**Kick-off: wheeled patrol inspection robot**

Our dealers sell to guarding firms that watch factories, substations and car parks at night. They need a battery-driven robot that patrols outdoors and carries one zoom camera and one thermal camera. We expect to build 100 a year. Dealers do the repairs, with ordinary hand tools.

**Moving**
- Pass an 800 mm gate and turn round within a 1.5 m passage.
- Cruise at 1.5 m/s or more, and climb short, dry 30° banks.
- Drive rating 800 W at 24 V. A driven wheel caught on a kerb must give and survive 38 N m.
- At least 100 mm of ground clearance under all rigid parts, standing.
- No puncture may end a patrol.
- No more than 110 kg, for the dealers' tail lifts.

**Seeing**
- Lenses at least 1 m above the ground.
- Endless view all round, from 35° below to 80° above level. Face an alarm directly behind within 3 s.
- People will lean on the cameras: allow 200 N downward on either housing.
- Leave a guarded place for a dealer-fitted lidar, up to 75 mm in diameter and 58 mm high.

**Running**
- Six hours on a charge, and full again within six hours, by plug or by backing onto a dock. Exposed contacts must be dead off the dock.
- IP65, in air up to 40 °C.

**Safety**
- If the front or rear touches a person, the robot must stop before anything hard reaches them, and must still be able to back away.
- No single failed contact or relay may defeat the emergency stop.
- It must hold itself on a slope when stopped, yet one person must be able to push it clear.

# The design

**What the brief loads**

I size at the 110 kg limit: 1,079 N, or 270 N a wheel.

- Bank: 1,079 × sin 30° / 4 × 0.181 m = 24 N m a wheel on average.
- Kerb: 38 N m at one wheel. All four together push with at most 4 × 38 / 0.181 = 840 N.
- Head: 200 N on a housing's front corner, up to 200 mm from the pan axis, gives 40 N m.

**Decisions**

1. **Turn by skidding.** A steered axle on this wheelbase, at 30° of lock, needs a radius of about 0.9 m, which is too much for the passage. Two driven wheels with castors carry about half the weight, so a 30° bank would need a friction coefficient of 1.15. Four driven wheels need 0.58. The wheelbase of 514 mm is shorter than the track of 582 mm, which eases the skid. At a friction of 0.7, each wheel needs 270 × 0.7 × 257/291 × 0.181 = 30 N m.

2. **Keep the motors inside the hull.** Motors in the wheels would put 2.7 kg at each corner below the springs and into the splash. Each 200 W motor gives 0.64 × 32 × 0.93 = 19 N m rated and 38 N m peak. A straight gearmotor doesn't fit, because the motor alone is 134 mm long and half the hull is 100 mm inside. Right-angle gearboxes let left and right units stand back to back. A sliding shaft with two universal joints follows each wheel, and its clamping hubs hold 40 N m.

3. **Spring every wheel.** On a rigid frame one wheel lifts on rough ground and its drive is lost. Two equal 117 mm wishbones keep each wheel upright, with 22 mm of bump and 18 mm of droop. The 4.5 mm spring wire gives 18 N/mm, and the damper's leverage of 0.67 makes that 8 N/mm at the wheel. In a skid turn, 189 N of side force at 181 mm loads the hub bearings, 24 mm apart, with 1.4 kN each, and the wheel's 270 N adds 0.4 kN to the outer one. A 6004 bears 5 kN at rest.

4. **Use airless tyres.** A pneumatic tyre can end a patrol. These are natural rubber, with 20 round cells through the sidewall for softness, stretched over cast A356 rims.

5. **Hang everything on a narrow steel tub.** It is 206 mm wide, which leaves room for the arms. Its walls are 3 mm because the suspension carriers bend them. The 8.6 kg battery lies across the tub in a tunnel between the wheels. Its 119 mm tray draws out sideways through the 152 mm gap between the tyres.

6. **Weld the shell from flat facets.** A moulded shell needs large tools for 100 a year. Folded 1.5 mm 5052 needs none. The shell has its own floor and stands on one flat rim round the tub, so one foam gasket seals the joint. Standoffs set the foam gaps under the shell and the lids, so nobody can overtighten them.

7. **Fold the mast as an octagon.** It measures 156 × 172 mm in 2 mm sheet. Its flats take the speaker and coupler, and a hand fits through the 116 mm hole in its cap. It puts the tilt axis at 1,118 mm.

8. **Let the head give way when pushed.** The pan bearings stand 22 mm apart, so 40 N m loads each with 1.8 kN of the 2.45 kN it bears; a push at the lens, 158 mm out, gives 1.4 kN. Pan and tilt use the same kind of drive: stepper, 2:1 belt and 50:1 worm. A direct belt would need a brake; the worm's 4.8° lead locks itself. A tolerance ring slips at 10 N m. A slip ring under the hollow spindle allows endless pan.

9. **Put rubber first at both ends.** Safety edges stand ahead of all hard parts, with 16 mm of rubber before their rails. The front edge is 173 mm up, so it clears the foot of a 30° bank by 28 mm with the springs at rest; with the front springs fully in, it can touch. Sonars slow the robot to 0.3 m/s, from which it should stop in 12 mm. A pressed edge bars only its own direction.

10. **Two channels for the stop.** Each contact of the button holds its own relay. Both relays in series feed the contactor, the drivers' safe-off inputs and the head motors, and are read back before each start. The drive motors have spring-applied brakes.

**Power and cables**

- The 24 V, 50 Ah battery feeds the main switch, an 80 A fuse, the contactor and four drivers. Peak drive current is 78 A.
- Plug and dock strips each charge through a fuse and a diode, so the strips are dead off the dock.
- Motor cables stay in the tub, head leads climb inside the mast, and lamp and front-edge leads pass glands.

**Making, at 100 a year**

- Hull, shell, mast, shelves and doors: laser and brake. Shapes are flat facets with open corners for welding.
- Carriers, wishbones, uprights, cheeks and worm brackets: milled 6061.
- Rims and head foot: sand-cast A356, machined where they mate. The foot carries 2 mm of stock and 1.5° of draft.
- Axles, spindle, hubs and worms: turned. Worm wheels: hobbed bronze.
- Pod shells, bars and rails: sawn from section.
- Sensor bosses, ducts, head covers and lidar guard: printed PA12, which needs no tools.
- Tyres: moulded.
- Bought: gearmotors, cardan shafts, dampers, bearings, seals, steppers, cameras, battery, electronics and safety edges.

**Assembly**

1. Weld and coat hull, shell and mast.
2. Fit carriers, then lower the gearmotors in from above.
3. Fit drivers, power shelf, bridge, mast crossmember, belly lid and battery.
4. Fit bumpers, lamps and suspension.
5. Bolt on the mast, lower the shell over it and screw it from below.
6. Close the lids, then fit side plates and wheels.
7. Fit coupler and speaker through the mast's cap.
8. Build the head on the bench, plug it in and set it on its four isolators.

**Service**

Two top lids reach the computer, control board, fuses and contactor, and the belly lid reaches the rear motors, with their drivers above them. The router, sonar hub, inertial unit, both receivers and the converters lie mostly or wholly beyond the lids' openings, and the front motors and drivers lie under the bridge, so changing those means lifting the shell. To change the battery, take off the left side plate and door, and undo the right door's two tray screws. The door is 164 mm wide and the gap between the tyres 152 mm, so a wheel may have to come off first. Lifting the shell means taking the head off first.

**Check against the brief**

| Target | Verdict |
|---|---|
| 800 mm gate | Met: 700 mm |
| 1.5 m passage | Met: corners sweep 1.30 m, or 1.24 m with the front edge further back. At 30 N m a wheel the turn draws on the motors' peak, so it must be short |
| 1.5 m/s | Met: 1.78 m/s |
| 30° bank | Partly missed, and the rest to be tested. With the front springs fully in, the safety edge can touch the bank's foot and bar the climb. It must sit 40 mm further back, with a shorter bumper and the lamps still behind it, and how horns, bars and lamps then fit ahead of the tyres has to be worked out; if it were raised instead, the skid plate would meet a person lying down first. Driving off a bank, with the rear springs fully out as well, it then dips (22 + 40 × 252/514) × cos 30° = 36 mm, against 181 − 252 × sin 30° − 8 × cos 30° = 48 mm free, which leaves 12 mm for the tyres to sink. Shared evenly, 24 N m is above the 19 rated and below the 38 peak, so climbs must be short. But the lower wheels carry (257 + 13 + 323 × tan 30°) / 514 = 89% of the weight, so at equal grip each must give 98 × 9.81 × sin 30° × 0.89 / 2 × 0.181 = 39 N m, which the motors miss. A ratio of 36:1 would give 43 N m and 1.58 m/s; such gearboxes, with clamping hubs and shafts to match, have to be worked out. A central centre of gravity must stay below 257 / tan 30° = 445 mm on a rigid frame; the springs lean it back 4.5° more about its hubs, 181 mm up, which leaves (257 + 181 × tan 4.5°) / (tan 30° + tan 4.5°) = 413 mm. It lies at about (37 × 190 + 27 × 260 + 9 × 285 + 10 × 360 + 6 × 460 + 3 × 700 + 6 × 1,090) / 98 = 323 mm, counting in turn wheels and drives, hull and bumpers, battery, electrics with screws and 3 kg of cables, shell, mast and head. Mast and head stand 137 mm behind the middle and draw it back by 9 × 137 / 98 = 13 mm, of 59 mm free; the front bumper outweighs the rest of the tail |
| 800 W, 24 V | Met: 4 × 200 W |
| 38 N m at a wheel | Not shown: the motor's peak is 2 × 0.64 × 32 × 0.93 = 38.1 N m, with nothing spare for losses in the shaft, so this too needs the 36:1 gearboxes. The clamps pass by only 2 N m, with keys behind them. Universal joints, the tyres' grip on their rims and the hull walls are to be tested |
| Clearance 100 mm | Met: 125 mm under the uprights, 118 under the rubber drain. The front edge is ordered without spare leads, which would hang down to 80 mm |
| No punctures | Met |
| 110 kg | Met: 87 kg planned; a piece-by-piece estimate gives 95, or 98 with the cables |
| Lenses at 1 m | Met, also looking fully down: 1,118 − 103 × sin 40° = 1,052 mm |
| View | Met: endless pan, −40° to +90° |
| Alarm in 3 s | Met: 180° at 100°/s is 1.8 s. Run-up and braking in the other 1.2 s take at most 6 × 0.2² × 1.75 / 1.2 = 0.35 N m, of about 1.7 left at that speed |
| 200 N on a housing | To be tested. The pan bearings hold it, but with the tilt on its stop about 20 N m goes through 4 mm pins and M5 set screws. The ring slips above the worm's 4.5 N m peak, so a hard push may mark the bronze |
| Lidar | Met: 76 mm ring, 60 mm of height. The lid has a hole for the lead, but the dealer must drill those for the lidar's own screws |
| Six hours | To be tested: 1,200 Wh allows 200 W on average. All but the drives can draw 2.8 × 24 + 0.5 × 24 + 3.7 × 12 + 0.5 × 5 = 126 W, which leaves 74 W for driving |
| Recharge | 50 Ah at 15 A is 3.3 h plus the final taper; to be tested. The dock isn't in the model; its contacts must reach 105 mm in over the rear edge |
| Dead contacts | Met |
| IP65 | To be tested |
| 40 °C | Missed: 60 W into 2 l/s of air warms it by 25 K, to 65 °C, and lithium cells usually bear 60 °C in use, but only 45 °C on charge. Larger filters must pass 4 l/s, which halves the rise. Their size and their place behind the skirts have to be worked out; whether the cells then cool soon enough to recharge in time is to be tested |
| Stop on touch | Met in width: both edges span 700 mm, as wide as the robot. A front edge of 604 mm would leave the outer 26 mm of each tyre bare, and 44 mm at the side sensors. No sonar looks back, so the controller holds reversing to 0.3 m/s. Stopping in 12 of the 16 mm leaves 4 for the edge's switching travel and its squeezed rubber, so a deeper edge or a slower approach has to be worked out. Stopping distance to be tested |
| Two-channel stop | Met in the circuit, with two contacts in the brake release as well; to be tested |
| Hold and push | Partly missed; holding, and the force to push it against four geared motors, are to be tested. A tail button lifts the brakes, but only with the main switch on and charge in the battery; whether it also works with the emergency stop pressed is to be tested. The button needs a small battery of its own, wired to the brakes past the drivers, which are dead when the main one is flat or off. Its size, its charging and how it is kept from feeding the dead drivers have to be worked out. The button has two contacts in series, so that one that sticks can't hold the brakes off in an emergency stop |
| Hand tools | Partly missed: most units are screwed in, but the sonars and small cameras are bonded and must be cut out. They must be screwed in on gaskets, in larger bosses, whose shape has to be worked out, as those at the sides have little depth left for screws. The head windows are bonded too, so spare ones are supplied in their faceplates, which unscrew |

The model below doesn't yet have the front edge further back, the deeper edges or slower approach, the larger filters, the brake release's own battery, the 36:1 gearboxes with their stronger hubs and shafts, or the screwed sonars and small cameras. All six hold up its release.

design.py (build123d, millimetres) builds the pieces and their assembly, and ends with product, the parts list, where each made piece names the folder of its shop programs. Its other words: bodies: what moves as one, the first standing still; joins: how the copies of a body hold; joints: a tree, each at 0 in the pose drawn; stops: copies that meet at the end of a range; loops: pins that close a linkage; couples: gears, screws, belts and cables; rolls: how it runs on the floor; springs: their two ends; cables: drawn only; order: each copy with the way it comes from, and how far; show: about six seconds of the product at work; along: threaded on before the wire is fixed; yearly: how many are made in a year; spec: the ratings, loads, sizes and flows of such a product; drives: what moves each axis. Part 1 of 5:

FILE: design.py
"""Four-wheel skid-steer patrol robot with a camera mast. x: its left, y: its rear, z: up."""

import math
from functools import cache

from build123d import *


LEFT, RIGHT, REAR, FRONT, UP, DOWN = (1, 0, 0), (-1, 0, 0), (0, 1, 0), (0, -1, 0), (0, 0, 1), (0, 0, -1)
SIDES = (1, -1)
WALL_T, SHEET, THIN = 3, 2, 1.5  # hull walls; mast and brackets; shell, keel and tunnel
SEAM = 0.05  # each edge's share of a weld's root gap
EDGE_BREAK = 0.25  # on the free edges of lids, skirts and tail; it is cut but not drawn
LEAD_IN, PRESS = 0.5, 0.02  # chamfer at a seat's mouth; what the seat of a bearing or a dowel is under size
# Gaskets are drawn as they are cut, and stand in a narrower gap: foam is squeezed by a third, rubber by a fifth. LID_FOAM is 2 mm with its adhesive
LID_GAP, LID_FOAM, FOAM_BAND, DOOR_GAP, DOOR_FOAM, RUBBER_LEFT = 1.5, 2.2, 7, 2, 3, 0.8
STANDOFF_D = 7.1  # hole of an M4 or M5 clinch standoff, on which a lid stops
CLEARANCE = {2: 2.4, 2.5: 2.9, 3: 3.4, 4: 4.5, 5: 5.5, 6: 6.6, 8: 9}  # ISO 273, medium
PITCH = {2: 0.4, 2.5: 0.45, 3: 0.5, 4: 0.7, 5: 0.8, 6: 1, 8: 1.25, 10: 1.5, 12: 1.75}
CLINCH = {3: (4.2, 6.3, 1.5), 4: (5.4, 7.9, 2), 5: (6.4, 8.7, 2), 6: (8.7, 11, 4)}  # shank, body, height

# Wheels
AXLE_Y, TYRE_R, RIM_X = 257, 181, 296  # RIM_X: the face that the rim is screwed to
SPOKE_ANGLES = (116, 95, 100, 110)
RIM_SEAT, RIM_LIP, RIM_BARREL, RIM_IN, RIM_OUT, LIP_T = 120, 127, 115, -39, 29, 4
RIM_PARTING, RIM_BORE, RIM_HUB_Z, RIM_BOLT_R, RIM_BOLT_Z = 6, 30, 13, 38, 8
TYRE_MID, TYRE_CELLS, CELL_R, CELL_D, TYRE_GRIP = -5, 20, 148, 33, 3  # TYRE_GRIP: how far its bore is under the seat, a side

# Suspension: two equal wishbones and a coil-over damper at each corner
ARM_L, ARM_T, ARM_LEG, ARM_SLOPE, ARM_SPAN = 117, 16, 14, 7, 46  # ARM_SPAN: pivots above and below the shaft
BUMP, DROOP = 11, 9  # degrees of the arms: 22 mm up and 18 mm down
PIVOT_X, LUG_Y, UPRIGHT_Y = 124, 48, 28
BUSH_L, BUSH_FLANGE, END_PLAY = 15, 1, 0.15  # END_PLAY: between each bush's flange and the carrier or upright
PIVOT_D, PIVOT_GRIP, PIVOT_SEAT = 8, 16, 9  # a pivot's shoulder stands PIVOT_SEAT deep in an H7 bore, so that its thread takes no bending
ARM_DX, ARM_DZ = ARM_L * math.cos(math.radians(ARM_SLOPE)), ARM_L * math.sin(math.radians(ARM_SLOPE))
DRIVE_Z = TYRE_R + ARM_DZ
CLEVIS_AT, CLEVIS_H, CLEVIS_BASE, CLEVIS_GAP, CLEVIS_CHEEK, CLEVIS_Y, DAMPER_Z, PAD_T = 86, 17, 5, 20.2, 5, 21, 368, 2
SPRING_D, SPRING_WIRE, SPRING_COILS, SPRING_FITTED, SPRING_FREE, SPRING_SEAT = 39, 4.5, 5.5, 76, 90, 26
CARRIER_T, CARRIER_SCREW_Y, GEARBOX_HOLES = 9, 22, 70 / 2 / math.sqrt(2)
CARRIER_GROOVE, SEAL_FLOOR = 1.5, 2  # the floors of the O-ring's groove and of the shaft seal's seat, from the wall
PILOT_BORE, PILOT_D, PILOT_L, PILOT_FLOOR = 50.02, 54, WALL_T - 0.3, 0.5  # the carrier's collar reaches through the wall to the gearbox's spigot
CROSS_IN_X, CROSS_OUT_X, YOKE_L, YOKE_D, CLAMP_D, CLAMP_Z, CLAMP_SLIT, CLAMP_GRIP = 143, 208, 30, 28, 36, 19, 1.5, 6
BOOT_R, BOOT_WALL, BOOT_LAP = 20, 1.2, 5
HUB_BEARING_Z, HUB_SPACER, HUB_FLANGE = (-24, -48), 12, 8  # along the axle, from the rim's face
AXLE_PROFILE = [(14.98, 5), (14.98, 0), (45, 0), (45, -HUB_FLANGE), (18, -HUB_FLANGE), (18, -11.3), (13, -11.3), (13, -12), (10.005, -12), (10.005, -57.5), (9.5, -58), (7, -58), (7, -75)]

# Hull: a narrow steel tub with a battery tunnel across it
HULL_X, HULL_LOW, HULL_TOP, HULL_FLANGE, HULL_FRONT, HULL_REAR = 103, 132, 407, 131, -413, 386
HULL_IN = HULL_X - WALL_T
HULL_GAP, HULL_FOAM, HULL_MOUTH = 3.5, 5, (-402, 372)  # the shell's gasket on the tub's rim, and the rim's opening along y
WALL_TOP = HULL_TOP - HULL_GAP - SHEET
SHIM_T = 1.5  # the channels in the tub lie on its left wall, and are this much short of the right one
BELLY_X, BELLY_Y, BELLY_LAND, DRAIN_D = 80, (80, 296), 12, 10  # hatch under the rear motors and their drivers
KEEL = [(HULL_FRONT, WALL_TOP), (HULL_FRONT, 262), (-345, HULL_LOW), (330, HULL_LOW), (HULL_REAR, 172), (HULL_REAR, 196)]  # y, z
TUNNEL_X, TUNNEL_Y, TUNNEL_LOW, TUNNEL_TOP = 240, 66, 211, 378
TUNNEL_Z = (TUNNEL_LOW + TUNNEL_TOP) / 2
FRAME_W, DOOR_X = 16, TUNNEL_X + DOOR_GAP
BATTERY = (400, 116, 140)
CROSSMEMBER_Z, BRIDGE_Y, SHELF_Y, SHELF_Z, TONGUE_X, TONGUE_Y = 401, (-400, 3), (298, 383), 325, 92, 238
PLATE_X, PLATE_Y, PLATE_LOW, SLOTS_Z, FAN_W, FAN_T, FAN_HOLES = 336, 50, 308, 415, 40, 20, (36, 16)
DOCK_Y, DOCK_Z, DOCK_PITCH, DOCK_T, STRIP_T, SLEEVE_D, WASHER_T = HULL_REAR + THIN + LID_GAP, 290, 20, 10, 6, 8, 1  # charging strips

# Bumpers
BEAM_Y, BEAM_X, BEAM_LOW, BEAM_TOP, BEAM_T = -435, 236, 175, 215, 3
REAR_BEAM_Y, REAR_BEAM_X, REAR_BEAM_Z, STUB_X, REAR_TUBE = 480, 320, 192, HULL_X - 10, (20, 40, THIN)
EDGE_Y, EDGE_Z, EDGE_L, REAR_EDGE_L, RAIL_WALL = -519, 183, 700, 700, 9
HORN_X, HORN_W, BAR_SOCKET, SKID_LEG, STRUT_X = 122, 50, 8, 20, (176, 204)
LOWER_BAR, UPPER_BAR = (-473, 203, 20, 40), (-448, 228, 20, 20)  # y, z, depth, height
LAMP_AT, LAMP_DROP, WING_T = (236, -458, 264), 34, 3
WING_Z = BEAM_TOP + WING_T

# Shell: the corners of its left half
DECK_Z, DECK_X, BELT_Z, BELT_X, BELT_Y, SKIRT_Z, SKIRT_X = 505, 302, 453, 338, 196, 396, 312
NOSE_Y, NOSE_X, NOSE_Z, NOSE_H, NOSE_WING, NOSE_SWEEP, NOSE_T, NOSE_LAND, NOSE_FLOOR = -441, 200, 383, 73, 63, 14, 4, 11, -430
COVER_Z, LIDAR_Y = 541, -323
VENT, VENT_Z, VENT_EARS, FILTER_L, FILTER_FLANGE, DUCT_L = (36, 14), 425, 42, 40, 1.5, 52  # half the window in each skirt, and what stands behind it
RIBS_Y, RIBS_Z, RIB_COUNT, RIB_PROUD = (88, 160), (398, 449), 9, 4
SONAR_X, SONAR_Y, SONAR_Z, NOSE_SONAR_X, NOSE_SENSOR_Z, SIDE_CAMERA = 343, 199, 428, 164, 422, (346, 0, 481)
SONAR_POCKET, CAMERA_POCKET, NOSE_BOSS = (38, 20, 10), (20, 24, 10), 22

# Mast and head
MAST_Y, MAST_X, MAST_D, MAST_CORNER, MAST_TOP, MAST_FOOT, MAST_CAP = 137, 78, 86, 28, 926, 6, 4
SPEAKER_Z, SPEAKER_EARS, GRILLE_D = 866, 48, 74
SPEAKER_HOLE, HAND_HOLE, COUPLER, COUPLER_Z = 64, 116, (80, 20, 30), 850  # the speaker and the head's plugs are reached through the mast's cap
ADAPTER_T, ISOLATOR_H, ISOLATOR_AT, FOOT_GASKET, PORT_GASKET = 4, 25, 56, 2.5, 1.5
FOOT_Z = MAST_TOP + 2 * ADAPTER_T + ISOLATOR_H + RUBBER_LEFT * FOOT_GASKET
FOOT_W, FOOT_FLANGE, FOOT_H, FOOT_ROOF = 150, 8, 66, 8
PAN_POSE, TILT_POSE, TILT_Z = 13, 5, 1118
HUB_R, HUB_H, HUB_TOP = 49, 37, FOOT_Z + FOOT_H + 38
CHEEK_X, CHEEK_T, CHEEK_TOP, BOARD_SPACER, BOARD_T, BODY_X, BOSS_R = 36, 12, 37, 4, 1.6, 66, 21  # inside the head
POD_X, POD_W, POD_FRONT, POD_REAR, POD_WALL, POD_GASKET, FACE_T, BACK_T, LENS_X = 70, 98, -93, 88, 2.5, 2, 8, 6, 50
POD_SCREWS = [(9, 45), (84, 39), (84, -39), (9, -45)]
WINDOW_D, WINDOW_T, WIPER_AT = 52, 3, (33, -39)
# Worm drive, the same for pan and tilt: x along the worm, y away from the wheel, z along the wheel's axis
MODULE, PRESSURE_ANGLE, WHEEL_TEETH, WORM_R, WHEEL_W, BACKLASH = 1, 14.5, 50, 6, 7, 0.05  # at this angle two or three teeth always bear
LEAD_ANGLE = math.degrees(math.asin(MODULE / (2 * WORM_R)))
WORM_LEAD = math.pi * MODULE / math.cos(math.radians(LEAD_ANGLE))
WHEEL_R = WHEEL_TEETH * WORM_LEAD / (2 * math.pi)
WORM_Y, WORM_Z, WORM_L, WORM_BEVEL, MOTOR_Y, MOTOR_Z = WHEEL_R + WORM_R, 13, 20, 3, 34, 48.5
LUG_X, LUG_T, PULLEY_R, SET_SCREW_Z, WORM_SEAT, BELT_SET = 17, 5, (9.93, 4.84), 5.2, 15.99, 1  # BELT_SET: the motor slides this far each way
CLUTCH_D, CLUTCH_BORE, CLUTCH_W = 25, 26, 5  # a tolerance ring between hub and wheel slips at 10 N m
CLIP_GROOVE_D, CLIP_GROOVE_W, CLIP_RECESS = 23.9, 1.3, 36  # a DIN 471 circlip, sunk in the wheel's face, keeps wheel and ring on the hub while they slip
DOWEL_D, DOWEL_L, DOWEL_PLAY = 3, 8, 0.01  # two dowels place each cheek and each worm bracket


# ---------------------------------------------------------------- tools of the drawing

def seat(at, way):
    """A place whose z points along way."""
    return Plane(Vector(at), z_dir=Vector(way)).location


def seats(way, points):
    return [seat(p, way) for p in points]


def square(dx, dy):
    return [(dx, dy), (-dx, dy), (-dx, -dy), (dx, -dy)]


def ring_of(radius, count, start=0):
    return [(radius * math.cos(a), radius * math.sin(a)) for a in (math.radians(start + 360 * k / count) for k in range(count))]


def flipped(points):
    """The same corners on the other side of the robot, in the other order."""
    return [(-x, *rest) for x, *rest in reversed(points)]


def both(points):
    return [tuple(p) for p in points] + flipped(points)


def within(frames, places):
    return [frame * place for frame in frames for place in places]


def behind(places, grip):
    """Where a nut stands on the far side of what the screws pass."""
    return [p * Pos(0, 0, -grip) * Rot(180, 0, 0) for p in places]


def outline(points, radius=0):
    """A flat face through the points, its corners rounded by one radius, or by each point's third number."""
    wire = Wire.make_polygon([p[:2] for p in points])
    face = Face(wire)
    face = face if face.normal_at().Z > 0 else Face(Wire.make_polygon([p[:2] for p in reversed(points)]))
    for r in {p[2] if len(p) > 2 else radius for p in points} - {0}:
        spots = [Vector(p[:2]) for p in points if (p[2] if len(p) > 2 else radius) == r]
        face = face.fillet_2d(r, [v for v in face.vertices() if any((Vector(v) - s).length < 1e-6 for s in spots)])
    return face


def slab(points, lo, hi, plane=Plane.XY, radius=0, mode=Mode.ADD):
    """Extrudes that outline on the plane, from lo to hi."""
    extrude(plane.offset(lo) * outline(points, radius), hi - lo, dir=plane.z_dir, mode=mode)


def shifted(points, x, y):
    return [(p[0] + x, p[1] + y, *p[2:]) for p in points]


def turned(profile, plane=Plane.XY, mode=Mode.ADD):
    """Revolves (radius, height) corners about the plane's normal."""
    revolve(plane * (Plane.XZ * outline(profile)), Axis(plane.origin, plane.z_dir), mode=mode)


def holes(places, d, depth, start=0):
    """Holes that go in against each place's z, from start to start + depth."""
    with Locations(*[p * Pos(0, 0, -start) for p in places]):
        Cylinder(d / 2, depth, align=(Align.CENTER, Align.CENTER, Align.MAX), mode=Mode.SUBTRACT)


def tapped(places, d, depth, start=0):
    """Blind threads, with their core holes running on by 2.5 pitches."""
    holes(places, d, depth, start)
    holes(places, round(d - PITCH[d], 1), depth + 2.5 * PITCH[d], start)


def lead_in(place, d):
    """Chamfers the mouth of a seat."""
    turned([(0, 0), (d / 2 + LEAD_IN, 0), (d / 2 - 1, -LEAD_IN - 1), (0, -LEAD_IN - 1)], Plane(place), Mode.SUBTRACT)


def rod(d, lo, hi, plane=Plane.XY, at=(0, 0), mode=Mode.ADD):
    with Locations(plane.location * Pos(*at, lo)):
        Cylinder(d / 2, hi - lo, align=(Align.CENTER, Align.CENTER, Align.MIN), mode=mode)


def block(xs, ys, zs, mode=Mode.ADD):
    with Locations((min(xs), min(ys), min(zs))):
        Box(*(abs(b - a) for a, b in (xs, ys, zs)), align=(Align.MIN,) * 3, mode=mode)


def band(opening, inner, outer):
    """The strip between two offsets of an opening's edge."""
    edge = opening.outer_wire()
    return Face(edge.offset_2d(outer) if outer else edge, [edge.offset_2d(inner) if inner else edge])


def foam_gasket(opening, plane):
    """A band round an opening, standing on the plane."""
    with BuildPart() as p:
        extrude(plane * band(opening, 0.5, 0.5 + FOAM_BAND), LID_FOAM, dir=plane.z_dir)
    return p.part


def edge_guard(opening, t):
    """A U-shaped strip on the edge of an opening in a sheet, which lies from 0 to t."""
    with BuildPart() as p:
        extrude(Pos(0, 0, -1) * band(opening, -1, 3), t + 2, dir=UP)
        extrude(band(opening, 0, 4), t, dir=UP, mode=Mode.SUBTRACT)
    return p.part


def normal_of(facet):
    corners = [Vector(p) for p in facet]
    return sum((a.cross(b) for a, b in zip(corners, corners[1:] + corners[:1])), Vector()).normalized()


def onto(facet, point, way, inward=0):
    """Where the line through point along way meets the facet's plane, or a plane that far inside it."""
    n = normal_of(facet)
    n = n if n.dot(Vector(facet[0]) - Vector(0, 0, BELT_Z)) > 0 else -n
    return tuple(Vector(point) + Vector(way) * (((Vector(facet[0]) - Vector(point)).dot(n) - inward) / Vector(way).dot(n)))


def strip(points, lo, hi, plane):
    """The facets of a bent section: its corners on the plane, from lo to hi."""
    return [[plane.from_local_coords((*p, w)) for p, w in ((a, lo), (b, lo), (b, hi), (a, hi))] for a, b in zip(points, points[1:])]


def folded(facets, t=SHEET, r=None, inside=None, seams=(), stops=()):
    """Folded sheet. The facets are its skin, and the metal lies toward inside. Each facet is bent from the first one
    before it that shares an edge. Other shared edges, also with the facets in seams, are open corners for welding.
    stops: (point, normal) of faces that an edge stands on."""
    r, count = r or t, len(facets)
    skins = [[Vector(p) for p in f] for f in [*facets, *seams]]
    edges = lambda f: list(zip(f, f[1:] + f[:1]))
    inside = Vector(inside) if inside else sum((p for f in skins for p in f), Vector()) / sum(map(len, skins))

    def shared(f, g):
        for i, (a, b) in enumerate(edges(f)):
            e = (b - a).normalized()
            for j, (c, d) in enumerate(edges(g)):
                lo, hi = sorted(((c - a).dot(e), (d - a).dot(e)))
                if max((c - a).cross(e).length, (d - a).cross(e).length) < 1e-4 and min(hi, (b - a).length) - max(lo, 0) > 1:
                    return i, j, e.dot(d - c) > 0

    if normal_of(skins[0]).dot(inside - skins[0][0]) > 0:
        skins[0].reverse()
    parents = {}
    for k in range(1, len(skins)):
        for p in range(min(k, count)):
            if found := shared(skins[p], skins[k]):
                parents[k] = p
                if found[2]:
                    skins[k].reverse()
                break
    normals = [normal_of(f) for f in skins]
    inward = lambda k, i: normals[k].cross(edges(skins[k])[i][1] - skins[k][i]).normalized()
    trimmed = []
    for k in range(count):
        back = [0] * len(skins[k])
        for other in range(len(skins)):
            if other != k and (found := shared(skins[k], skins[other])):
                slope = math.tan(math.radians(normals[k].get_angle(normals[other])) / 2)
                convex = inward(other, found[1]).dot(normals[k]) < 0
                bend = other < count and (parents.get(k) == other or parents.get(other) == k)
                back[found[0]] = max(back[found[0]], (r + t * convex) * slope if bend else t * convex * slope + SEAM)
        for i, (a, b) in enumerate(edges(skins[k])):
            for at, up in ((Vector(p), Vector(n)) for p, n in stops):
                if max(abs((a - at).dot(up)), abs((b - at).dot(up))) < 1e-4:
                    back[i] = max(0, t * normals[k].dot(up) / inward(k, i).dot(up))
        ends = []
        for i, corner in enumerate(skins[k]):
            u, v = inward(k, i - 1), inward(k, i)
            c = u.dot(v)
            point = c < 0.9999 and corner + (u * (back[i - 1] - c * back[i]) + v * (back[i] - c * back[i - 1])) / (1 - c * c)
            ends.append((point, point) if point else (corner + u * back[i - 1], corner + v * back[i]))
        trimmed.append(ends)
    solids = []
    for k, ends in enumerate(trimmed):
        corners = [p for a, b in ends for p in ([a] if (a - b).length < 1e-6 else [a, b])]
        solids.append(Solid.extrude(Face(Wire.make_polygon(corners)), normals[k] * -t))
        if k:
            p = parents[k]
            i, j, _ = shared(skins[p], skins[k])
            a, b, c, d = trimmed[p][i][1], trimmed[p][(i + 1) % len(trimmed[p])][0], ends[j][1], ends[(j + 1) % len(ends)][0]
            e = (b - a).normalized()
            lo, hi = max(0, (d - a).dot(e)), min((b - a).length, (c - a).dot(e))
            way = 1 if inward(k, j).dot(normals[p]) < 0 else -1
            centre = a + e * lo - normals[p] * (r + t if way > 0 else -r)
            start = normals[p] if normals[p].cross(normals[k]).dot(e) > 0 else normals[k]
            arcs = [Edge.make_circle(radius, Plane(centre, x_dir=start * way, z_dir=e), 0, normals[p].get_angle(normals[k])) for radius in (r, r + t)]
            cuts = [Edge.make_line(arcs[0] @ end, arcs[1] @ end) for end in (0, 1)]
            solids.append(Solid.extrude(Face(Wire(arcs + cuts)), e * (hi - lo)))
    return solids[0].fuse(*solids[1:], tol=1e-4).clean() if count > 1 else solids[0]


def through(facet, point):
    """A place on the facet, its z square to the sheet and pointing out of the shell."""
    n = normal_of(facet)
    return seat(point, n if n.dot(Vector(facet[0]) - Vector(0, 0, BELT_Z)) > 0 else -n)


def other_hand(part):
    with BuildPart() as p:
        add(part.mirror(Plane.YZ))
    return p.part


ALONG_Y = Plane((0, 0, 0), x_dir=(1, 0, 0), z_dir=(0, -1, 0))  # x, z; heights count toward the front


# ---------------------------------------------------------------- standard parts

CAP_HEAD = {2: 3.8, 2.5: 4.5, 3: 5.5, 4: 7, 5: 8.5, 6: 10, 8: 13}
BUTTON_HEAD = {3: 5.7, 4: 7.6, 5: 9.5, 6: 10.5}
KEY = {2: 1.5, 2.5: 2, 3: 2.5, 4: 3, 5: 4, 6: 5, 8: 6}
NUT = {5: (8, 4.7, 6.2), 6: (10, 5.2, 7), 8: (13, 6.8, 9.2), 10: (16, 5, 5)}  # across flats, hexagon, whole height


def hexagon(across, lo, hi, mode=Mode.ADD):
    slab(ring_of(across / math.sqrt(3), 6), lo, hi, mode=mode)


def shank(d, length):
    tip = min(0.12 * d, 0.6)
    return [(d / 2, 0), (d / 2, tip - length), (d / 2 - tip, -length), (0, -length)]


@cache
def make_cap_screw(d, length):
    """ISO 4762"""
    r = CAP_HEAD[d] / 2
    with BuildPart() as p:
        turned([(0, d), (0.9 * r, d), (r, 0.9 * d), (r, 0), *shank(d, length)])
        hexagon(KEY[d], 0.45 * d, d, Mode.SUBTRACT)
    return p.part


@cache
def make_button_screw(d, length):
    """ISO 7380"""
    r, h = BUTTON_HEAD[d] / 2, 0.55 * d
    with BuildPart() as p:
        turned([(0, h), (0.42 * r, h), (0.9 * r, 0.4 * h), (r, 0.15 * h), (r, 0), *shank(d, length)])
        hexagon(0.6 * d, 0.4 * h, h, Mode.SUBTRACT)
    return p.part


@cache
def make_set_screw(d, length):
    """ISO 4026"""
    with BuildPart() as p:
        turned([(0, 0), *shank(d, length)])
        hexagon(d / 2, -0.39 * length, 0, Mode.SUBTRACT)
    return p.part


@cache
def make_tapping_screw(length):
    """Pan head, 2.9"""
    with BuildPart() as p:
        turned([(0, 2.4), (1.8, 2.4), (2.75, 1.4), (2.75, 0), (1.45, 0), (1.45, 2.3 - length), (0.3, -length), (0, -length)])
        for w, h in ((1.4, 0.35), (0.35, 1.4)):
            slab(square(w, h), 1.2, 2.4, mode=Mode.SUBTRACT)
    return p.part


@cache
def make_nut(d):
    """ISO 7040, and ISO 4035 in M10"""
    across, high, whole = NUT[d]
    with BuildPart() as p:
        hexagon(across, 0, high)
        rod(0.88 * across, 0, whole)
        rod(d, 0, whole, mode=Mode.SUBTRACT)
    return p.part


@cache
def make_clinch_nut(d):
    neck, body, high = CLINCH[d]
    with BuildPart() as p:
        turned([(d / 2, -0.9), (neck / 2, -0.9), (neck / 2, 0), (body / 2, 0), (body / 2, high), (d / 2, high)])
    return p.part


def make_insert():
    """Heat-set, M3 x 6"""
    with BuildPart() as p:
        turned([(1.5, 0), (2, 0), (2, -6), (1.5, -6)])
    return p.part


@cache
def make_ring(bore, outside, width):
    """A bearing's ring, a seal or a plain spacer."""
    with BuildPart() as p:
        turned([(bore / 2, 0), (outside / 2, 0), (outside / 2, width), (bore / 2, width)])
    return p.part


@cache
def make_dowel(d, length):
    tip = d / 10
    with BuildPart() as p:
        turned([(0, 0), (d / 2 - tip, 0), (d / 2, tip), (d / 2, length - tip), (d / 2 - tip, length), (0, length)])
    return p.part


@cache
def make_o_ring(bore, cord):
    with BuildPart() as p:
        with BuildSketch(Plane.XZ):
            with Locations(((bore + cord) / 2, 0)):
                Circle(cord / 2)
        revolve(axis=Axis.Z)
    return p.part


@cache
def make_circlip(bore, groove, width):
    """DIN 472, as it lies in its groove"""
    with BuildPart() as p:
        add(make_ring(0.87 * bore, groove, width))
        block((0, groove), (-3, 3), (0, width), Mode.SUBTRACT)
    return p.part


@cache
def make_gland():
    """M12"""
    with BuildPart() as p:
        turned([(3.3, -8), (6, -8), (6, 5.5), (8.35, 5.5), (8.35, 17), (6, 22), (3.3, 22)])
        slab(ring_of(15 / math.sqrt(3), 6), 0, 3.5)
        rod(6.6, 0, 3.5, mode=Mode.SUBTRACT)
    return p.part


@cache
def make_panel_nut(d, across, high):
    with BuildPart() as p:
        hexagon(across, 0, high)
        rod(d, 0, high, mode=Mode.SUBTRACT)
    return p.part


# ---------------------------------------------------------------- shell

SWEEP = math.tan(math.radians(NOSE_SWEEP))
NOSE_TOP, NOSE_LOW = (NOSE_X, NOSE_Y, NOSE_Z + NOSE_H), (NOSE_X, NOSE_Y, NOSE_Z - NOSE_H)
NOSE_TIP = (NOSE_X + NOSE_WING, NOSE_Y - NOSE_WING * SWEEP, NOSE_Z)
BELT_FRONT, BELT_REAR = (BELT_X, -BELT_Y, BELT_Z), (BELT_X, BELT_Y, BELT_Z)
DECK_FRONT, DECK_REAR, SKIRT_REAR = (162, -356, DECK_Z), (DECK_X, 416, DECK_Z), (SKIRT_X, 393, SKIRT_Z)
DECK_SIDE = onto([NOSE_TOP, NOSE_TIP, BELT_FRONT], (DECK_X, 0, DECK_Z), REAR)
SKIRT_FRONT = (SKIRT_X, -98, SKIRT_Z)
ARCH = [onto([NOSE_TIP, SKIRT_FRONT, BELT_FRONT], (0, y, z), LEFT) for y, z in ((-392, 375), (-305, 390))]
HAUNCH = onto([BELT_FRONT, BELT_REAR, SKIRT_REAR], (0, 384, 437), LEFT)
FLANK = [BELT_FRONT, BELT_REAR, DECK_REAR, DECK_SIDE]
CHEEK = [NOSE_TIP, BELT_FRONT, DECK_SIDE, NOSE_TOP]
BROW = [NOSE_TOP, DECK_SIDE, DECK_FRONT]
QUARTER = [BELT_REAR, HAUNCH, DECK_REAR]
HEEL = [HAUNCH, SKIRT_REAR, DECK_REAR]
SKIRT = [BELT_FRONT, SKIRT_FRONT, SKIRT_REAR, HAUNCH, BELT_REAR]
CHIN, JOWL = [NOSE_TIP, *ARCH, SKIRT_FRONT, BELT_FRONT], [NOSE_TIP, NOSE_LOW, ARCH[0]]
SKIRT_EDGE, SKIRT_EDGE_ON = [NOSE_LOW, *ARCH, SKIRT_FRONT, SKIRT_REAR], [JOWL, CHIN, CHIN, SKIRT]  # the free lower edge, and the facet of each stretch
HOOD, TAIL, DECK = both([NOSE_TOP, DECK_FRONT]), both([DECK_REAR, SKIRT_REAR]), both([DECK_FRONT, DECK_SIDE, DECK_REAR])
UPPER, LOWER = [FLANK, CHEEK, BROW, QUARTER, HEEL], [SKIRT, CHIN, JOWL]
SKIN = [*UPPER, *LOWER, *map(flipped, UPPER + LOWER), HOOD, TAIL, DECK]
NOSE_STOPS = [(NOSE_TOP, REAR), (NOSE_TOP, Vector(SWEEP, 1, 0).normalized())]
COVER_TIP, COVER_FOOT, COVER_HEEL, COVER_PEAK = (24, -27, DECK_Z), (296, 121, DECK_Z), (250, 408, DECK_Z), (256, 135, COVER_Z)
COVER_END = onto([COVER_FOOT, COVER_HEEL, COVER_PEAK], (0, 368, COVER_Z), LEFT)
COVER_SLOPE = both([COVER_TIP, COVER_PEAK])
FLOOR_TOP, DECK_LID_Z, REAR_LID_Z = HULL_TOP + THIN, DECK_Z + LID_GAP, COVER_Z + LID_GAP
DECK_LID, REAR_LID = both([(161, -354), (DECK_X - 2, DECK_SIDE[1] + 1), (DECK_X - 2, 119), (23, -31)]), both([(251, 139), (215, 364)])
DECK_HATCH, REAR_HATCH = both([(146, -333), (274, -152), (276, 73), (22, -61)]), both([(190, 249), (180, 341)])

SHELL_SCREWS = seats(DOWN, both([(HULL_FLANGE - 9, y, WALL_TOP) for y in (-410, -335, -175, -80, 80, 175, 335, 378)]))
MOUTH = both([(HULL_IN + 1, y) for y in HULL_MOUTH])
DECK_SCREWS = seats(UP, [(*p, DECK_LID_Z + THIN) for p in both([(66, -345), (154, -343), (287, -160), (289, 99), (205, 53), (112, 3), (22, -43)])])
SPARE_SCREWS = seats(UP, both([(55, -240, DECK_LID_Z + THIN)])) + [through(COVER_SLOPE, onto(COVER_SLOPE, p, UP)) for p in both([(74, 58, 0)])]  # close the threads for extra equipment
HATCH_SPOTS = [*both([(100, 236), (204, 236), (198, 353), (100, 353)]), (0, 236), (0, 353)]
COVER_SCREWS = seats(UP, [(*p, REAR_LID_Z + THIN) for p in both([(100, 153), (234, 153)]) + HATCH_SPOTS])
MUDGUARD_SCREWS = seats(DOWN, both([(270, HULL_REAR - 13, HULL_TOP - THIN)]))
RIB_L, RIB_W = 190, 15
LIDAR_SCREWS = seats(DOWN, [(x, LIDAR_Y + y, DECK_LID_Z) for x, y in both([(45, 12), (17, 68)])])
PUCKS = [through(COVER_SLOPE, onto(COVER_SLOPE, (0, 9, 0), UP)), *seats(UP, both([(279, 384, DECK_Z)]))]
PANEL = [Plane(at, x_dir=RIGHT, z_dir=through(TAIL, at).z_axis.direction).location for x in (0, 70, -70, -125) for at in [onto(TAIL, (x, 0, 460), REAR)]]
STOP_BUTTON, MAIN_SWITCH, CHARGE_SOCKET, RELEASE_BUTTON = PANEL
VENT_WINDOW = Plane(onto(SKIRT, (0, 0, VENT_Z), LEFT), x_dir=REAR, z_dir=through(SKIRT, BELT_FRONT).z_axis.direction)
FILTER_SCREWS = [Pos(s * VENT_EARS, 0, FILTER_FLANGE) for s in SIDES]
FAN_SCREWS = seats(DOWN, [(*p, -DUCT_L - FAN_T) for p in square(*FAN_HOLES)[::2]])
LIDAR_PLUG = Pos(0, LIDAR_Y + 15, DECK_LID_Z + THIN)
SONAR_FRONT, SONAR_REAR = (SONAR_X, -SONAR_Y, SONAR_Z), (SONAR_X, SONAR_Y, SONAR_Z)


def mast_outline(more=0):
    x, y, c = MAST_X + more, MAST_D + more, MAST_CORNER + 0.6 * more
    return shifted(both([(x - c, -y), (x, c - y), (x, y - c), (x - c, y)]), 0, MAST_Y)


MAST_NOTCH = mast_outline(2.5)[2:6] + [(s * (MAST_X + 2.5), MAST_Y - 4) for s in (-1, 1)]


def skin(facets):
    return folded(facets, THIN, inside=(0, 0, BELT_Z), seams=[f for f in SKIN if f not in facets], stops=NOSE_STOPS)


@cache
def make_left_flank():
    with BuildPart() as p:
        add(skin(UPPER))
        holes([through(FLANK, onto(FLANK, SIDE_CAMERA, LEFT))], 14, 2 * SHEET, -1)  # camera lead
    return p.part


def make_right_flank():
    return other_hand(make_left_flank())


@cache
def make_left_skirt():
    with BuildPart() as p:
        add(skin(LOWER))
        holes([through(f, onto(f, at, LEFT)) for f, at in ((CHIN, SONAR_FRONT), (SKIRT, SONAR_REAR))], 13, 2 * SHEET, -1)
        holes([through(SKIRT, SKIRT_REAR)], 5, 2 * SHEET, -1)  # corner relief, welded shut
        slab(square(*VENT), -2 * SHEET, 1, VENT_WINDOW, 3, Mode.SUBTRACT)  # behind the side plate
        holes(within([VENT_WINDOW.location], FILTER_SCREWS), CLEARANCE[3], 2 * SHEET)
    return p.part


def make_right_skirt():
    return other_hand(make_left_skirt())


def make_hood():
    with BuildPart() as p:
        add(skin([HOOD]))
    return p.part


def make_tail():
    with BuildPart() as p:
        add(skin([TAIL]))
        holes(PANEL, 22.3, 2 * SHEET, -1)  # 22 mm panel fittings
    return p.part


def make_deck_frame():
    with BuildPart() as p:
        add(skin([DECK]))
        for hatch in (DECK_HATCH, both([(90, 39), (238, 143), (203, 384)])):
            slab(hatch, DECK_Z - THIN, DECK_Z, radius=10, mode=Mode.SUBTRACT)
        holes(DECK_SCREWS, STANDOFF_D, 3 * SHEET)
        holes(PUCKS[1:], 10.5, SHEET)
        holes([seat((0, 9, DECK_Z), UP)], 36, SHEET)
    return p.part


def make_shell_floor():
    """Closes the shell over the wheels; two ears fill the nose's swept corners and stand on its rim"""

    def edge(facet, z, way, gap=THIN + 2 * SEAM):
        """Two points of the floor's edge along a facet."""
        return [Vector(onto(facet, (*at, z), way, gap)[:2]) for at in ((0, 0), (100, 100))]

    def corner(one, two):
        """Where two edges cross."""
        (a, b), (c, d) = one, two
        return tuple(a + (b - a) * ((c - a).cross(d - c).Z / (b - a).cross(d - c).Z))[:2]

    back, upper, lower = nose_facets()[:3]
    edges = [edge(back, FLOOR_TOP, REAR), edge(lower, FLOOR_TOP, REAR), edge(upper, HULL_TOP, REAR), edge([NOSE_TOP, NOSE_TIP, NOSE_LOW], HULL_TOP, REAR, gap=0),
             edge(CHEEK, FLOOR_TOP, LEFT), edge(CHIN, HULL_TOP, LEFT), edge(SKIRT, HULL_TOP, LEFT), edge(HEEL, HULL_TOP, LEFT), edge(TAIL, HULL_TOP, REAR)]
    with BuildPart() as p:
        slab(both([corner(one, two) for one, two in zip(edges, edges[1:])]), HULL_TOP, FLOOR_TOP)
        slab(MOUTH, HULL_TOP, FLOOR_TOP, radius=3, mode=Mode.SUBTRACT)
        holes(SHELL_SCREWS, STANDOFF_D, THIN, SHEET + HULL_GAP)
        holes(MUDGUARD_SCREWS, CLINCH[4][0], THIN, THIN)
    return p.part


def nose_opening(less=0):
    """The top corner and the tip of the rim's opening: x, and height over its middle."""
    land, slope = NOSE_LAND + less, math.atan2(NOSE_H, NOSE_WING)
    return (NOSE_X - land * math.tan(slope / 2), NOSE_H - land), (NOSE_X + NOSE_WING - land / math.sin(slope), 0)


def make_nose_rim():
    """The rim's upper bar; the lower one is turned over."""
    (x, h), (tip, _) = nose_opening()
    end = NOSE_X - NOSE_T * math.tan(math.radians(NOSE_SWEEP / 2)) - SEAM
    with BuildPart() as p:
        slab(shifted(both([(x, h), (end, h * (tip - end) / (tip - x)), (end, NOSE_H)]), 0, NOSE_Z), -NOSE_Y, NOSE_T - NOSE_Y, ALONG_Y)
    return p.part


def make_nose_corner():
    """The rim's swept end."""
    (x, h), (tip, _) = nose_opening()
    start, stretch = NOSE_T * math.tan(math.radians(NOSE_SWEEP / 2)) + SEAM, math.hypot(1, SWEEP)
    outer, inner = NOSE_H * (1 - start / NOSE_WING), h * (tip - NOSE_X - start) / (tip - x)
    with BuildPart() as p:
        slab([(start, outer), (NOSE_WING * stretch, 0), (start, -outer), (start, -inner), ((tip - NOSE_X) * stretch, 0), (start, inner)], 0, NOSE_T,
             Plane((NOSE_X, NOSE_Y, NOSE_Z), x_dir=(1, -SWEEP, 0), z_dir=(-SWEEP, -1, 0)))
    return p.part


def nose_facets():
    """The nose panel's back, the upper and lower wall of its left and of its right end, and its top and bottom wall."""
    (x, h), (tip, _) = nose_opening(1.5)
    front = NOSE_Y - 2
    high, low, point = (x, front, NOSE_Z + h), (x, front, NOSE_Z - h - 0.5), (tip, front - (tip - NOSE_X) * SWEEP, NOSE_Z)
    top, foot = (x - 5, NOSE_FLOOR, NOSE_Z + h - 4), (x - 26, NOSE_FLOOR, NOSE_Z - h + 20)
    upper, lower = [high, point, top], [point, low, foot]
    corner = onto(lower, top, normal_of(upper).cross(Vector(REAR)))
    walls = [[high, point, corner, top], [point, low, foot, corner]]
    return [both([top, corner, foot]), *walls, *map(flipped, walls), both([high, top]), both([foot, low])]


def make_nose_panel():
    """A tray with six sloping walls, whose lips stand in the rim's opening."""
    with BuildPart() as p:
        add(folded(nose_facets(), THIN, inside=(0, 0, NOSE_Z)))
        holes(seats(FRONT, [(x, NOSE_FLOOR, NOSE_SENSOR_Z) for x in (-NOSE_SONAR_X, 0, NOSE_SONAR_X)]), 10, THIN)
    return p.part


def make_rear_cover():
    side, gusset = [COVER_FOOT, COVER_HEEL, COVER_END, COVER_PEAK], [COVER_TIP, COVER_FOOT, COVER_PEAK]
    facets = [both([COVER_PEAK, COVER_END]), COVER_SLOPE, both([COVER_HEEL, COVER_END]), side, flipped(side), gusset, flipped(gusset)]
    with BuildPart() as p:
        add(folded(facets, THIN, inside=(0, 243, 0), stops=[(COVER_TIP, UP)]))
        slab(MAST_NOTCH, DECK_Z, COVER_Z + 1, mode=Mode.SUBTRACT)
        slope = Plane(COVER_TIP, x_dir=LEFT, z_dir=PUCKS[0].z_axis.direction)
        notch = [tuple(slope.to_local_coords(Vector(onto(COVER_SLOPE, (x, y, 0), UP))))[:2] for x, y in both([*mast_outline(3)[:1], (MAST_X + 2.5, mast_outline(3)[1][1]), (MAST_X + 2.5, MAST_Y + 6)])]
        slab(notch, -6, 1, slope, mode=Mode.SUBTRACT)
        slab(REAR_HATCH, COVER_Z - THIN, COVER_Z, radius=10, mode=Mode.SUBTRACT)
        holes(COVER_SCREWS, STANDOFF_D, 3 * SHEET)
        holes(PUCKS[:1], 10.5, 2 * SHEET, -1)
        holes(SPARE_SCREWS[2:], CLINCH[4][0], 2 * SHEET, -1)
    return p.part


def lid(corners, screws, low):
    slab(corners, low, low + THIN, radius=3)
    slab(MAST_NOTCH, low, low + THIN, mode=Mode.SUBTRACT)
    holes(screws, CLEARANCE[4], THIN)


def make_deck_lid():
    with BuildPart() as p:
        lid(DECK_LID, DECK_SCREWS, DECK_LID_Z)
        holes(LIDAR_SCREWS, CLEARANCE[3], THIN)
        holes(SPARE_SCREWS[:2], CLINCH[4][0], THIN)
        holes([LIDAR_PLUG], 16, THIN)
    return p.part


def make_lid_rib():
    """Keeps the deck lid flat on its gasket between two screws"""
    with BuildPart() as p:
        slab([(0, 0), (RIB_W, 0), (RIB_W, THIN), (THIN, THIN), (THIN, RIB_W), (0, RIB_W)], -RIB_L / 2, RIB_L / 2, Plane.YZ)
    return p.part


def rib_place(a, b):
    """Under the lid, 4 inside that edge of the hatch."""
    a, b = Vector(*a, DECK_LID_Z), Vector(*b, DECK_LID_Z)
    return Plane((a + b) / 2, x_dir=a - b, z_dir=DOWN).location * Pos(0, 4, 0)


def make_deck_gasket():
    return foam_gasket(outline(DECK_HATCH, 10), Plane.XY.offset(DECK_Z))


def make_rear_lid():
    with BuildPart() as p:
        lid(REAR_LID, COVER_SCREWS, REAR_LID_Z)
    return p.part


def make_rear_gasket():
    return foam_gasket(outline(REAR_HATCH, 10), Plane.XY.offset(COVER_Z))


def make_mast_seal():
    """A foam strip of 4 in the gap of 2.5 to 3 round the mast, trimmed flush with the cover."""
    with BuildPart() as p:
        slab(mast_outline(4), DECK_Z + 12, REAR_LID_Z + THIN)
        slab(mast_outline(), DECK_Z, REAR_LID_Z + THIN, mode=Mode.SUBTRACT)
        split(bisect_by=Plane(PUCKS[0]).offset(1), keep=Keep.BOTTOM)
    return p.part


def make_vent_filter():
    """Goes into the skirt's window from outside"""
    w, h = VENT
    with BuildPart() as p:
        slab(square(w - 0.1, h - 0.1), -FILTER_L, 0, radius=3)
        slab(square(VENT_EARS + 4.5, h + 2.5), 0, FILTER_FLANGE, radius=3)
        slab(square(w - 3, h - 3), -3, FILTER_FLANGE, radius=1, mode=Mode.SUBTRACT)
        holes(FILTER_SCREWS, CLEARANCE[3], FILTER_FLANGE)
    return p.part


def make_fan_duct():
    """Bonded behind the skirt's window, so that all the fan's air passes the filter."""
    w, h, wall, flange = FAN_W + 2, FAN_W / 2 + 1.5, 2, 10
    with BuildPart() as p:
        slab(square(VENT_EARS + 5, VENT[1] + 3), -flange, -THIN, radius=3)
        slab(square(w, h), -DUCT_L, -flange, radius=6)
        slab(square(w - wall, h - wall), 6 - DUCT_L, -flange - wall, radius=4, mode=Mode.SUBTRACT)
        slab(square(VENT[0] + 0.2, VENT[1] + 0.2), -flange - wall, 0, radius=3, mode=Mode.SUBTRACT)
        holes(seats(DOWN, both([(FAN_W / 2, 0, -DUCT_L)])), FAN_W - 2, 6)
        holes(FILTER_SCREWS, 2.3, 7.2, FILTER_FLANGE + THIN)
        holes(FAN_SCREWS, 2.3, 6, FAN_T)
    return p.part


def push_in(d, t, head):
    """A rubber stopper for a hole of d in a sheet of t, whose face is at z = 0."""
    turned([*head, (d / 2 + 3, 0), (d / 2, 0), (d / 2, -t), (d / 2 + 0.6, -t), (d / 2 - 1, -t - 2), (0, -t - 2)])


def make_lidar_plug():
    """Closes the hole for a lidar's lead"""
    with BuildPart() as p:
        push_in(16, THIN, [(0, 1.5), (9, 1.5)])
    return p.part


@cache
def skirt_ribs(front):
    """The stepped ribs beside the side plate. The front ones run on over the chin; the rear ones are drawn about y = 0."""
    (low, high), (near, far) = RIBS_Z, RIBS_Y
    levels = [high - (high - low) * k / RIB_COUNT for k in range(RIB_COUNT + 1)]
    skirt_x = lambda z: onto(SKIRT, (0, 0, z), LEFT)[0]
    steps = [(skirt_x(top) + RIB_PROUD, z) for top, foot in zip(levels, levels[1:]) for z in (top, foot)]
    with BuildPart() as shell:
        block((0, 2 * BELT_X), (-BELT_Y, BELT_Y), (0, DECK_Z))
        for facet in (SKIRT, CHIN)[:1 + front]:
            split(bisect_by=Plane(through(facet, facet[0])), keep=Keep.BOTTOM)
    with BuildPart() as p:
        slab([*steps, (DECK_X, low), (DECK_X, high)], *(RIBS_Y if front else ((near - far) / 2, (far - near) / 2)), ALONG_Y)
        add(shell.part, mode=Mode.SUBTRACT)
    return p.part


def make_left_ribs():
    return skirt_ribs(True)


def make_right_ribs():
    return other_hand(skirt_ribs(True))


def make_rear_ribs():
    return skirt_ribs(False)


def make_lidar_guard():
    """Ring, post and cap, open below: it is set over a compact lidar of up to 75 x 58 that stands on the deck lid. This robot has none."""
    seat_h, gap_top, top, r = 10, 44, 66, 56
    with BuildPart() as p:
        slab([(-25, seat_h), (-25, 0), (25, 0), (25, seat_h)], -78, -30, ALONG_Y)
        slab([(52, 0, 0), (78, 0, 0), (78, top - 4, 12), (40, top - 4, 0), (40, gap_top, 0), (52, gap_top, 5)], -25, 25, Plane.YZ)
        turned([(0, 0), (r, 0), (r, seat_h, 1.5), (0, seat_h)])
        turned([(52, gap_top), (r, gap_top, 1), (r, top, 1.5), (52, top), (52, top - 2), (0, top - 2), (0, top - 6), (52, top - 6)])
        toe = onto(HOOD, (0, LIDAR_Y - 62, 0), UP)[2] - DECK_LID_Z - THIN + 0.6
        slab([(-62, 2), (-62, toe), (DECK_FRONT[1] - LIDAR_Y, 0.6 - THIN - LID_GAP), (DECK_FRONT[1] - LIDAR_Y, 2)], -42, 42, Plane.YZ)
        rod(76, 0, seat_h, mode=Mode.SUBTRACT)
        slab(shifted(square(10, 8), 0, 66), 0, top - 14, radius=3, mode=Mode.SUBTRACT)  # the post is hollow
        holes([Pos(0, -LIDAR_Y, -DECK_LID_Z) * s for s in LIDAR_SCREWS], 2.3, 9)
    return p.part


SPIGOT_D, SPIGOT_L = 9.5, 4  # locates a boss in the nose and guards its lead


def sensor_pocket(size, radius, length):
    w, h, deep = size
    slab(square(w / 2 + 0.2, h / 2 + 0.2), -deep, 0, radius=radius, mode=Mode.SUBTRACT)
    rod(6.4, -length - SPIGOT_L, 0, mode=Mode.SUBTRACT)


def sits_on(facet, place):
    """Cuts away what lies inside the facet; place is where the piece stands."""
    plane = Plane(place.inverse() * through(facet, facet[0]))
    split(bisect_by=plane, keep=Keep.TOP)


def sensor_seat(at, way):
    """A sensor's place: z the way it looks, y up."""
    return Plane(at, x_dir=Vector(UP).cross(Vector(way)), z_dir=way).location


@cache
def make_sonar_boss(on=None):
    facet, at = {"chin": (CHIN, SONAR_FRONT), "skirt": (SKIRT, SONAR_REAR)}.get(on, (None, None))
    length = 60 if on else NOSE_BOSS
    with BuildPart() as p:
        slab(square(22, 13), -length, 0, radius=12)
        rod(SPIGOT_D, -length - SPIGOT_L, -length)
        sensor_pocket(SONAR_POCKET, 9.6, length)
        if on:
            sits_on(facet, sensor_seat(at, LEFT))
    return p.part


def make_nose_sonar_boss():
    return make_sonar_boss()


def make_rear_sonar_boss():
    return make_sonar_boss("skirt")


def make_left_sonar_boss():
    return make_sonar_boss("chin")


def make_right_sonar_boss():
    return other_hand(make_sonar_boss("chin"))


def camera_hood(length):
    slab(square(18, 16), -length, 0, radius=2)
    rod(SPIGOT_D, -length - SPIGOT_L, -length)
    slab(square(15, 13.5), -2, 0, mode=Mode.SUBTRACT)
    w, h, deep = CAMERA_POCKET
    sensor_pocket((w, h, deep + 2), 2, length)


def make_nose_camera_hood():
    with BuildPart() as p:
        camera_hood(NOSE_BOSS + 6)
    return p.part


def make_side_camera_hood():
    with BuildPart() as p:
        camera_hood(70)
        sits_on(FLANK, sensor_seat(SIDE_CAMERA, LEFT))
    return p.part


def make_sonar():
    w, h, deep = SONAR_POCKET
    with BuildPart() as p:
        slab(square(w / 2, h / 2), -deep, 1, radius=9.5)
        for s in SIDES:
            turned([(0, 0), (8, 0), (8, 3), (6, 3), (5, 1.5), (0, 1.5)], Plane((s * 9, 0, 0)))
    return p.part


def make_small_camera():
    w, h, deep = CAMERA_POCKET
    with BuildPart() as p:
        slab(square(w / 2, h / 2), -deep - 2, -3, radius=2)
        turned([(0, -3), (8, -3), (8, -0.5), (6, -0.5), (5, -1.5), (0, -1)])
    return p.part


def make_puck():
    with BuildPart() as p:
        turned([(0, 5), (18, 5), (22, 2), (22, 0), (5, 0), (5, -12), (0, -12)])
    return p.part


# ---------------------------------------------------------------- hull

CORNERS = [Pos(0, -AXLE_Y, 0), Pos(0, AXLE_Y, 0), Pos(0, -AXLE_Y, 0) * Rot(0, 0, 180), Pos(0, AXLE_Y, 0) * Rot(0, 0, 180)]
ENDS = [Location(), Rot(0, 0, 180)]  # the left and the right end of the tunnel
# In a corner's frame: x outward, y from the axle
CARRIER_SCREWS = seats(RIGHT, [(HULL_IN, y, DRIVE_Z + z) for y, z in square(CARRIER_SCREW_Y, ARM_SPAN)])

GEARBOX_SCREWS = seats(LEFT, [(HULL_X + CARRIER_T, y, DRIVE_Z + z) for y, z in square(GEARBOX_HOLES, GEARBOX_HOLES)])
TOP_CLEVIS = Plane((HULL_X + PAD_T, 0, DAMPER_Z), x_dir=DOWN, z_dir=LEFT).location
CLEVIS_SCREWS = [Pos(0, s * CLEVIS_Y, CLEVIS_BASE) for s in SIDES]
# On the left wall
DRIVER_Y, DRIVER_Z, DRIVER, DRIVER_HOLES = 140, 312, (76, 100, 30), (30, 42)
DRIVER_SCREWS = seats(LEFT, [(HULL_X, s * DRIVER_Y + y, DRIVER_Z + z) for s in (-1, 1) for y, z in square(*DRIVER_HOLES)[::2]])
BRIDGE_SCREWS = seats(LEFT, [(HULL_X, y, HULL_TOP - 16) for y in (-382, -110)])
SHELF_SCREWS = seats(LEFT, [(HULL_X, y, SHELF_Z - 16) for y in (310, 362)])
CROSSMEMBER_SCREWS = seats(LEFT, [(HULL_X, MAST_Y + y, CROSSMEMBER_Z - 13) for y in (-86, 0, 86)])
FRONT_GLANDS = seats(FRONT, [(x, HULL_FRONT, 293) for x in (80, -80, 54)])
REAR_GLANDS = seats(REAR, [(0, HULL_REAR + THIN, 232)])
DOCK_SCREWS = seats(REAR, [(x, DOCK_Y + DOCK_T, DOCK_Z + z) for x, z in square(80, 24)])
MAST_SCREWS = seats(UP, both([(86, MAST_Y + y, CROSSMEMBER_Z + MAST_FOOT) for y in (-75, 0, 75)]))
DOOR_SPOTS = [(s * (TUNNEL_Y + FRAME_W / 2), z) for z in (223, 324, 371) for s in SIDES]
DOOR_SCREWS = seats(LEFT, [(DOOR_X + SHEET * (1 + (z > PLATE_LOW)), y, z) for y, z in DOOR_SPOTS])
TRAY_SCREWS = seats(LEFT, [(DOOR_X + SHEET, s * 35, TUNNEL_LOW + 22) for s in SIDES])
BATTERY_SCREWS = [seat((x, s * (BATTERY[1] / 2 + THIN), TUNNEL_LOW + 24), (0, s, 0)) for s in SIDES for x in (-160, 160)]
PLATE_POST = seat((PLATE_X, 0, PLATE_LOW + 11), LEFT)
SCREEN_SCREWS = seats(LEFT, [(PLATE_X, y, SLOTS_Z + z) for y, z in square(*FAN_HOLES)[::2]])
BELLY_HATCH, BELLY_MID, BELLY_Z = both([(BELLY_X, y) for y in BELLY_Y]), sum(BELLY_Y) / 2, HULL_LOW - LID_GAP - SHEET
BELLY_REACH = BELLY_X + BELLY_LAND, BELLY_Y[1] - BELLY_MID + BELLY_LAND
BELLY_SCREWS = seats(DOWN, [(i * BELLY_REACH[0], BELLY_MID + j * BELLY_REACH[1] / 3, BELLY_Z) for i in (-1, 0, 1) for j in (-3, -1, 1, 3) if i or abs(j) == 3])
DRAIN = Pos(0, BELLY_MID, BELLY_Z + SHEET)
DOCK_WINDOW, TUNNEL_WINDOW, MAST_WAY = square(52, 27), square(90, TUNNEL_TOP - TUNNEL_Z - 8), 70


def on_both_walls(places):
    return places + [seat(flipped([p.position])[0], RIGHT) for p in places]


def channel_nuts(places):
    """The nuts in a channel's flanges for those screws of the left wall, and for their twins behind the shims."""
    return behind(places, WALL_T + SHEET) + behind(on_both_walls(places)[len(places):], WALL_T + SHEET + SHIM_T)


def bow_y(z):
    """The keel's sloping front at that height."""
    (_, knee), (toe, _) = KEEL[1], KEEL[2]
    return HULL_FRONT + (toe - HULL_FRONT) * (knee - z) / (knee - HULL_LOW)


@cache
def make_left_wall():
    ear = [(bow_y(BEAM_TOP - 6), BEAM_TOP - 6), (BEAM_Y + BEAM_T, BEAM_TOP - 6), (BEAM_Y + BEAM_T, BEAM_LOW + 6), (bow_y(BEAM_LOW + 6), BEAM_LOW + 6)]
    with BuildPart() as p:
        slab([*KEEL[:2], *ear, *KEEL[2:5], (HULL_REAR, WALL_TOP)], HULL_IN, HULL_X, Plane.YZ)
        block((HULL_IN, HULL_X), (-TUNNEL_Y - 0.2, TUNNEL_Y + 0.2), (TUNNEL_LOW - 0.2, TUNNEL_TOP + 0.2), Mode.SUBTRACT)
        for corner in CORNERS[:2]:
            holes([corner * seat((HULL_X, 0, DRIVE_Z), LEFT)], PILOT_D + 0.5, WALL_T)
            holes([corner * s for s in CARRIER_SCREWS], CLEARANCE[6], WALL_T)
            holes([corner * s for s in GEARBOX_SCREWS], CLEARANCE[5], WALL_T, CARRIER_T)
            holes([corner * TOP_CLEVIS * s for s in CLEVIS_SCREWS], CLINCH[5][0], WALL_T, CLEVIS_BASE + PAD_T)
        holes(DRIVER_SCREWS + BRIDGE_SCREWS + SHELF_SCREWS, CLEARANCE[4], WALL_T)
        holes(CROSSMEMBER_SCREWS, CLEARANCE[5], WALL_T)
    return p.part


def make_right_wall():
    return other_hand(make_left_wall())


def make_damper_pad():
    """Spreads a damper's load along the wall, from the corner carrier to the rim."""
    w, low = CLEVIS_Y + 7, DRIVE_Z + ARM_SPAN + 11
    with BuildPart() as p:
        slab(both([(12, low), (w, DAMPER_Z - 24), (w, DAMPER_Z + 12), (18, WALL_TOP - 1.5)]), HULL_X, HULL_X + PAD_T, Plane.YZ, 5)
        holes([TOP_CLEVIS * s for s in CLEVIS_SCREWS], CLEARANCE[5], PAD_T, CLEVIS_BASE)
    return p.part


def make_keel():
    """Front wall and floor in one strip."""
    with BuildPart() as p:
        add(folded(strip(KEEL, -HULL_IN, HULL_IN, Plane.YZ), THIN))
        holes(FRONT_GLANDS, 12.3, SHEET)
        slab(BELLY_HATCH, HULL_LOW, HULL_LOW + THIN, radius=10, mode=Mode.SUBTRACT)
        holes(BELLY_SCREWS, STANDOFF_D, THIN, SHEET + LID_GAP)
    return p.part


def make_hull_rim():
    """One flat land all round the tub, for the shell's gasket."""
    with BuildPart() as p:
        slab(both([(HULL_FLANGE, HULL_FRONT - 6), (HULL_FLANGE, HULL_REAR + THIN)]), WALL_TOP, WALL_TOP + SHEET, radius=3)
        slab(MOUTH, WALL_TOP, WALL_TOP + SHEET, radius=3, mode=Mode.SUBTRACT)
        holes(SHELL_SCREWS, 6, SHEET)
    return p.part


def make_hull_gasket():
    with BuildPart() as p:
        extrude(Plane.XY.offset(WALL_TOP + SHEET) * band(outline(MOUTH, 3), 3, 13), HULL_FOAM, dir=UP)
    return p.part


def make_belly_gasket():
    return foam_gasket(outline(BELLY_HATCH, 10), Plane.XY.offset(HULL_LOW - LID_FOAM))


def make_belly_lid():
    """The tub's lowest point, with its drain."""
    with BuildPart() as p:
        slab(shifted(square(*[reach + 8 for reach in BELLY_REACH]), 0, BELLY_MID), BELLY_Z, BELLY_Z + SHEET, radius=8)
        holes(BELLY_SCREWS, CLEARANCE[4], SHEET)
        holes([DRAIN], DRAIN_D, SHEET)
    return p.part


def make_drain_valve():
    """A duckbill, drawn shut."""
    with BuildPart() as p:
        push_in(DRAIN_D, SHEET, [(0, 1), (7, 1)])
        slab(both([(2.5, -SHEET), (0.6, -12)]), -3, 3, Plane.YZ)
        rod(4, -SHEET, 1, mode=Mode.SUBTRACT)
    return p.part


def make_rear_wall():
    """Its wings guard the rear wheels, and are screwed to the shell's floor."""
    y, tip, root, half = HULL_REAR + THIN, SKIRT_X - 8, HULL_FLANGE + 4, REAR_TUBE[1] / 2
    wall = both([(x, y, z) for x, z in ((HULL_X, REAR_BEAM_Z - half), (HULL_X, REAR_BEAM_Z + half), (tip, 387), (tip, HULL_TOP), (root, HULL_TOP))])
    flange = [(x, v, HULL_TOP) for x, v in ((root, y), (tip, y), (tip, y - 24), (root, y - 24))]
    with BuildPart() as p:
        add(folded([wall, flange, flipped(flange)], THIN, inside=(0, 0, 0)))
        block((-root, root), (HULL_REAR, y), (WALL_TOP, HULL_TOP), Mode.SUBTRACT)  # for the rim
        slab(shifted(DOCK_WINDOW, 0, DOCK_Z), -y, -HULL_REAR, ALONG_Y, 5, Mode.SUBTRACT)
        holes(DOCK_SCREWS, STANDOFF_D, THIN, DOCK_T + LID_GAP)
        holes(REAR_GLANDS, 12.3, SHEET)
        holes(MUDGUARD_SCREWS, CLEARANCE[4], THIN)
    return p.part
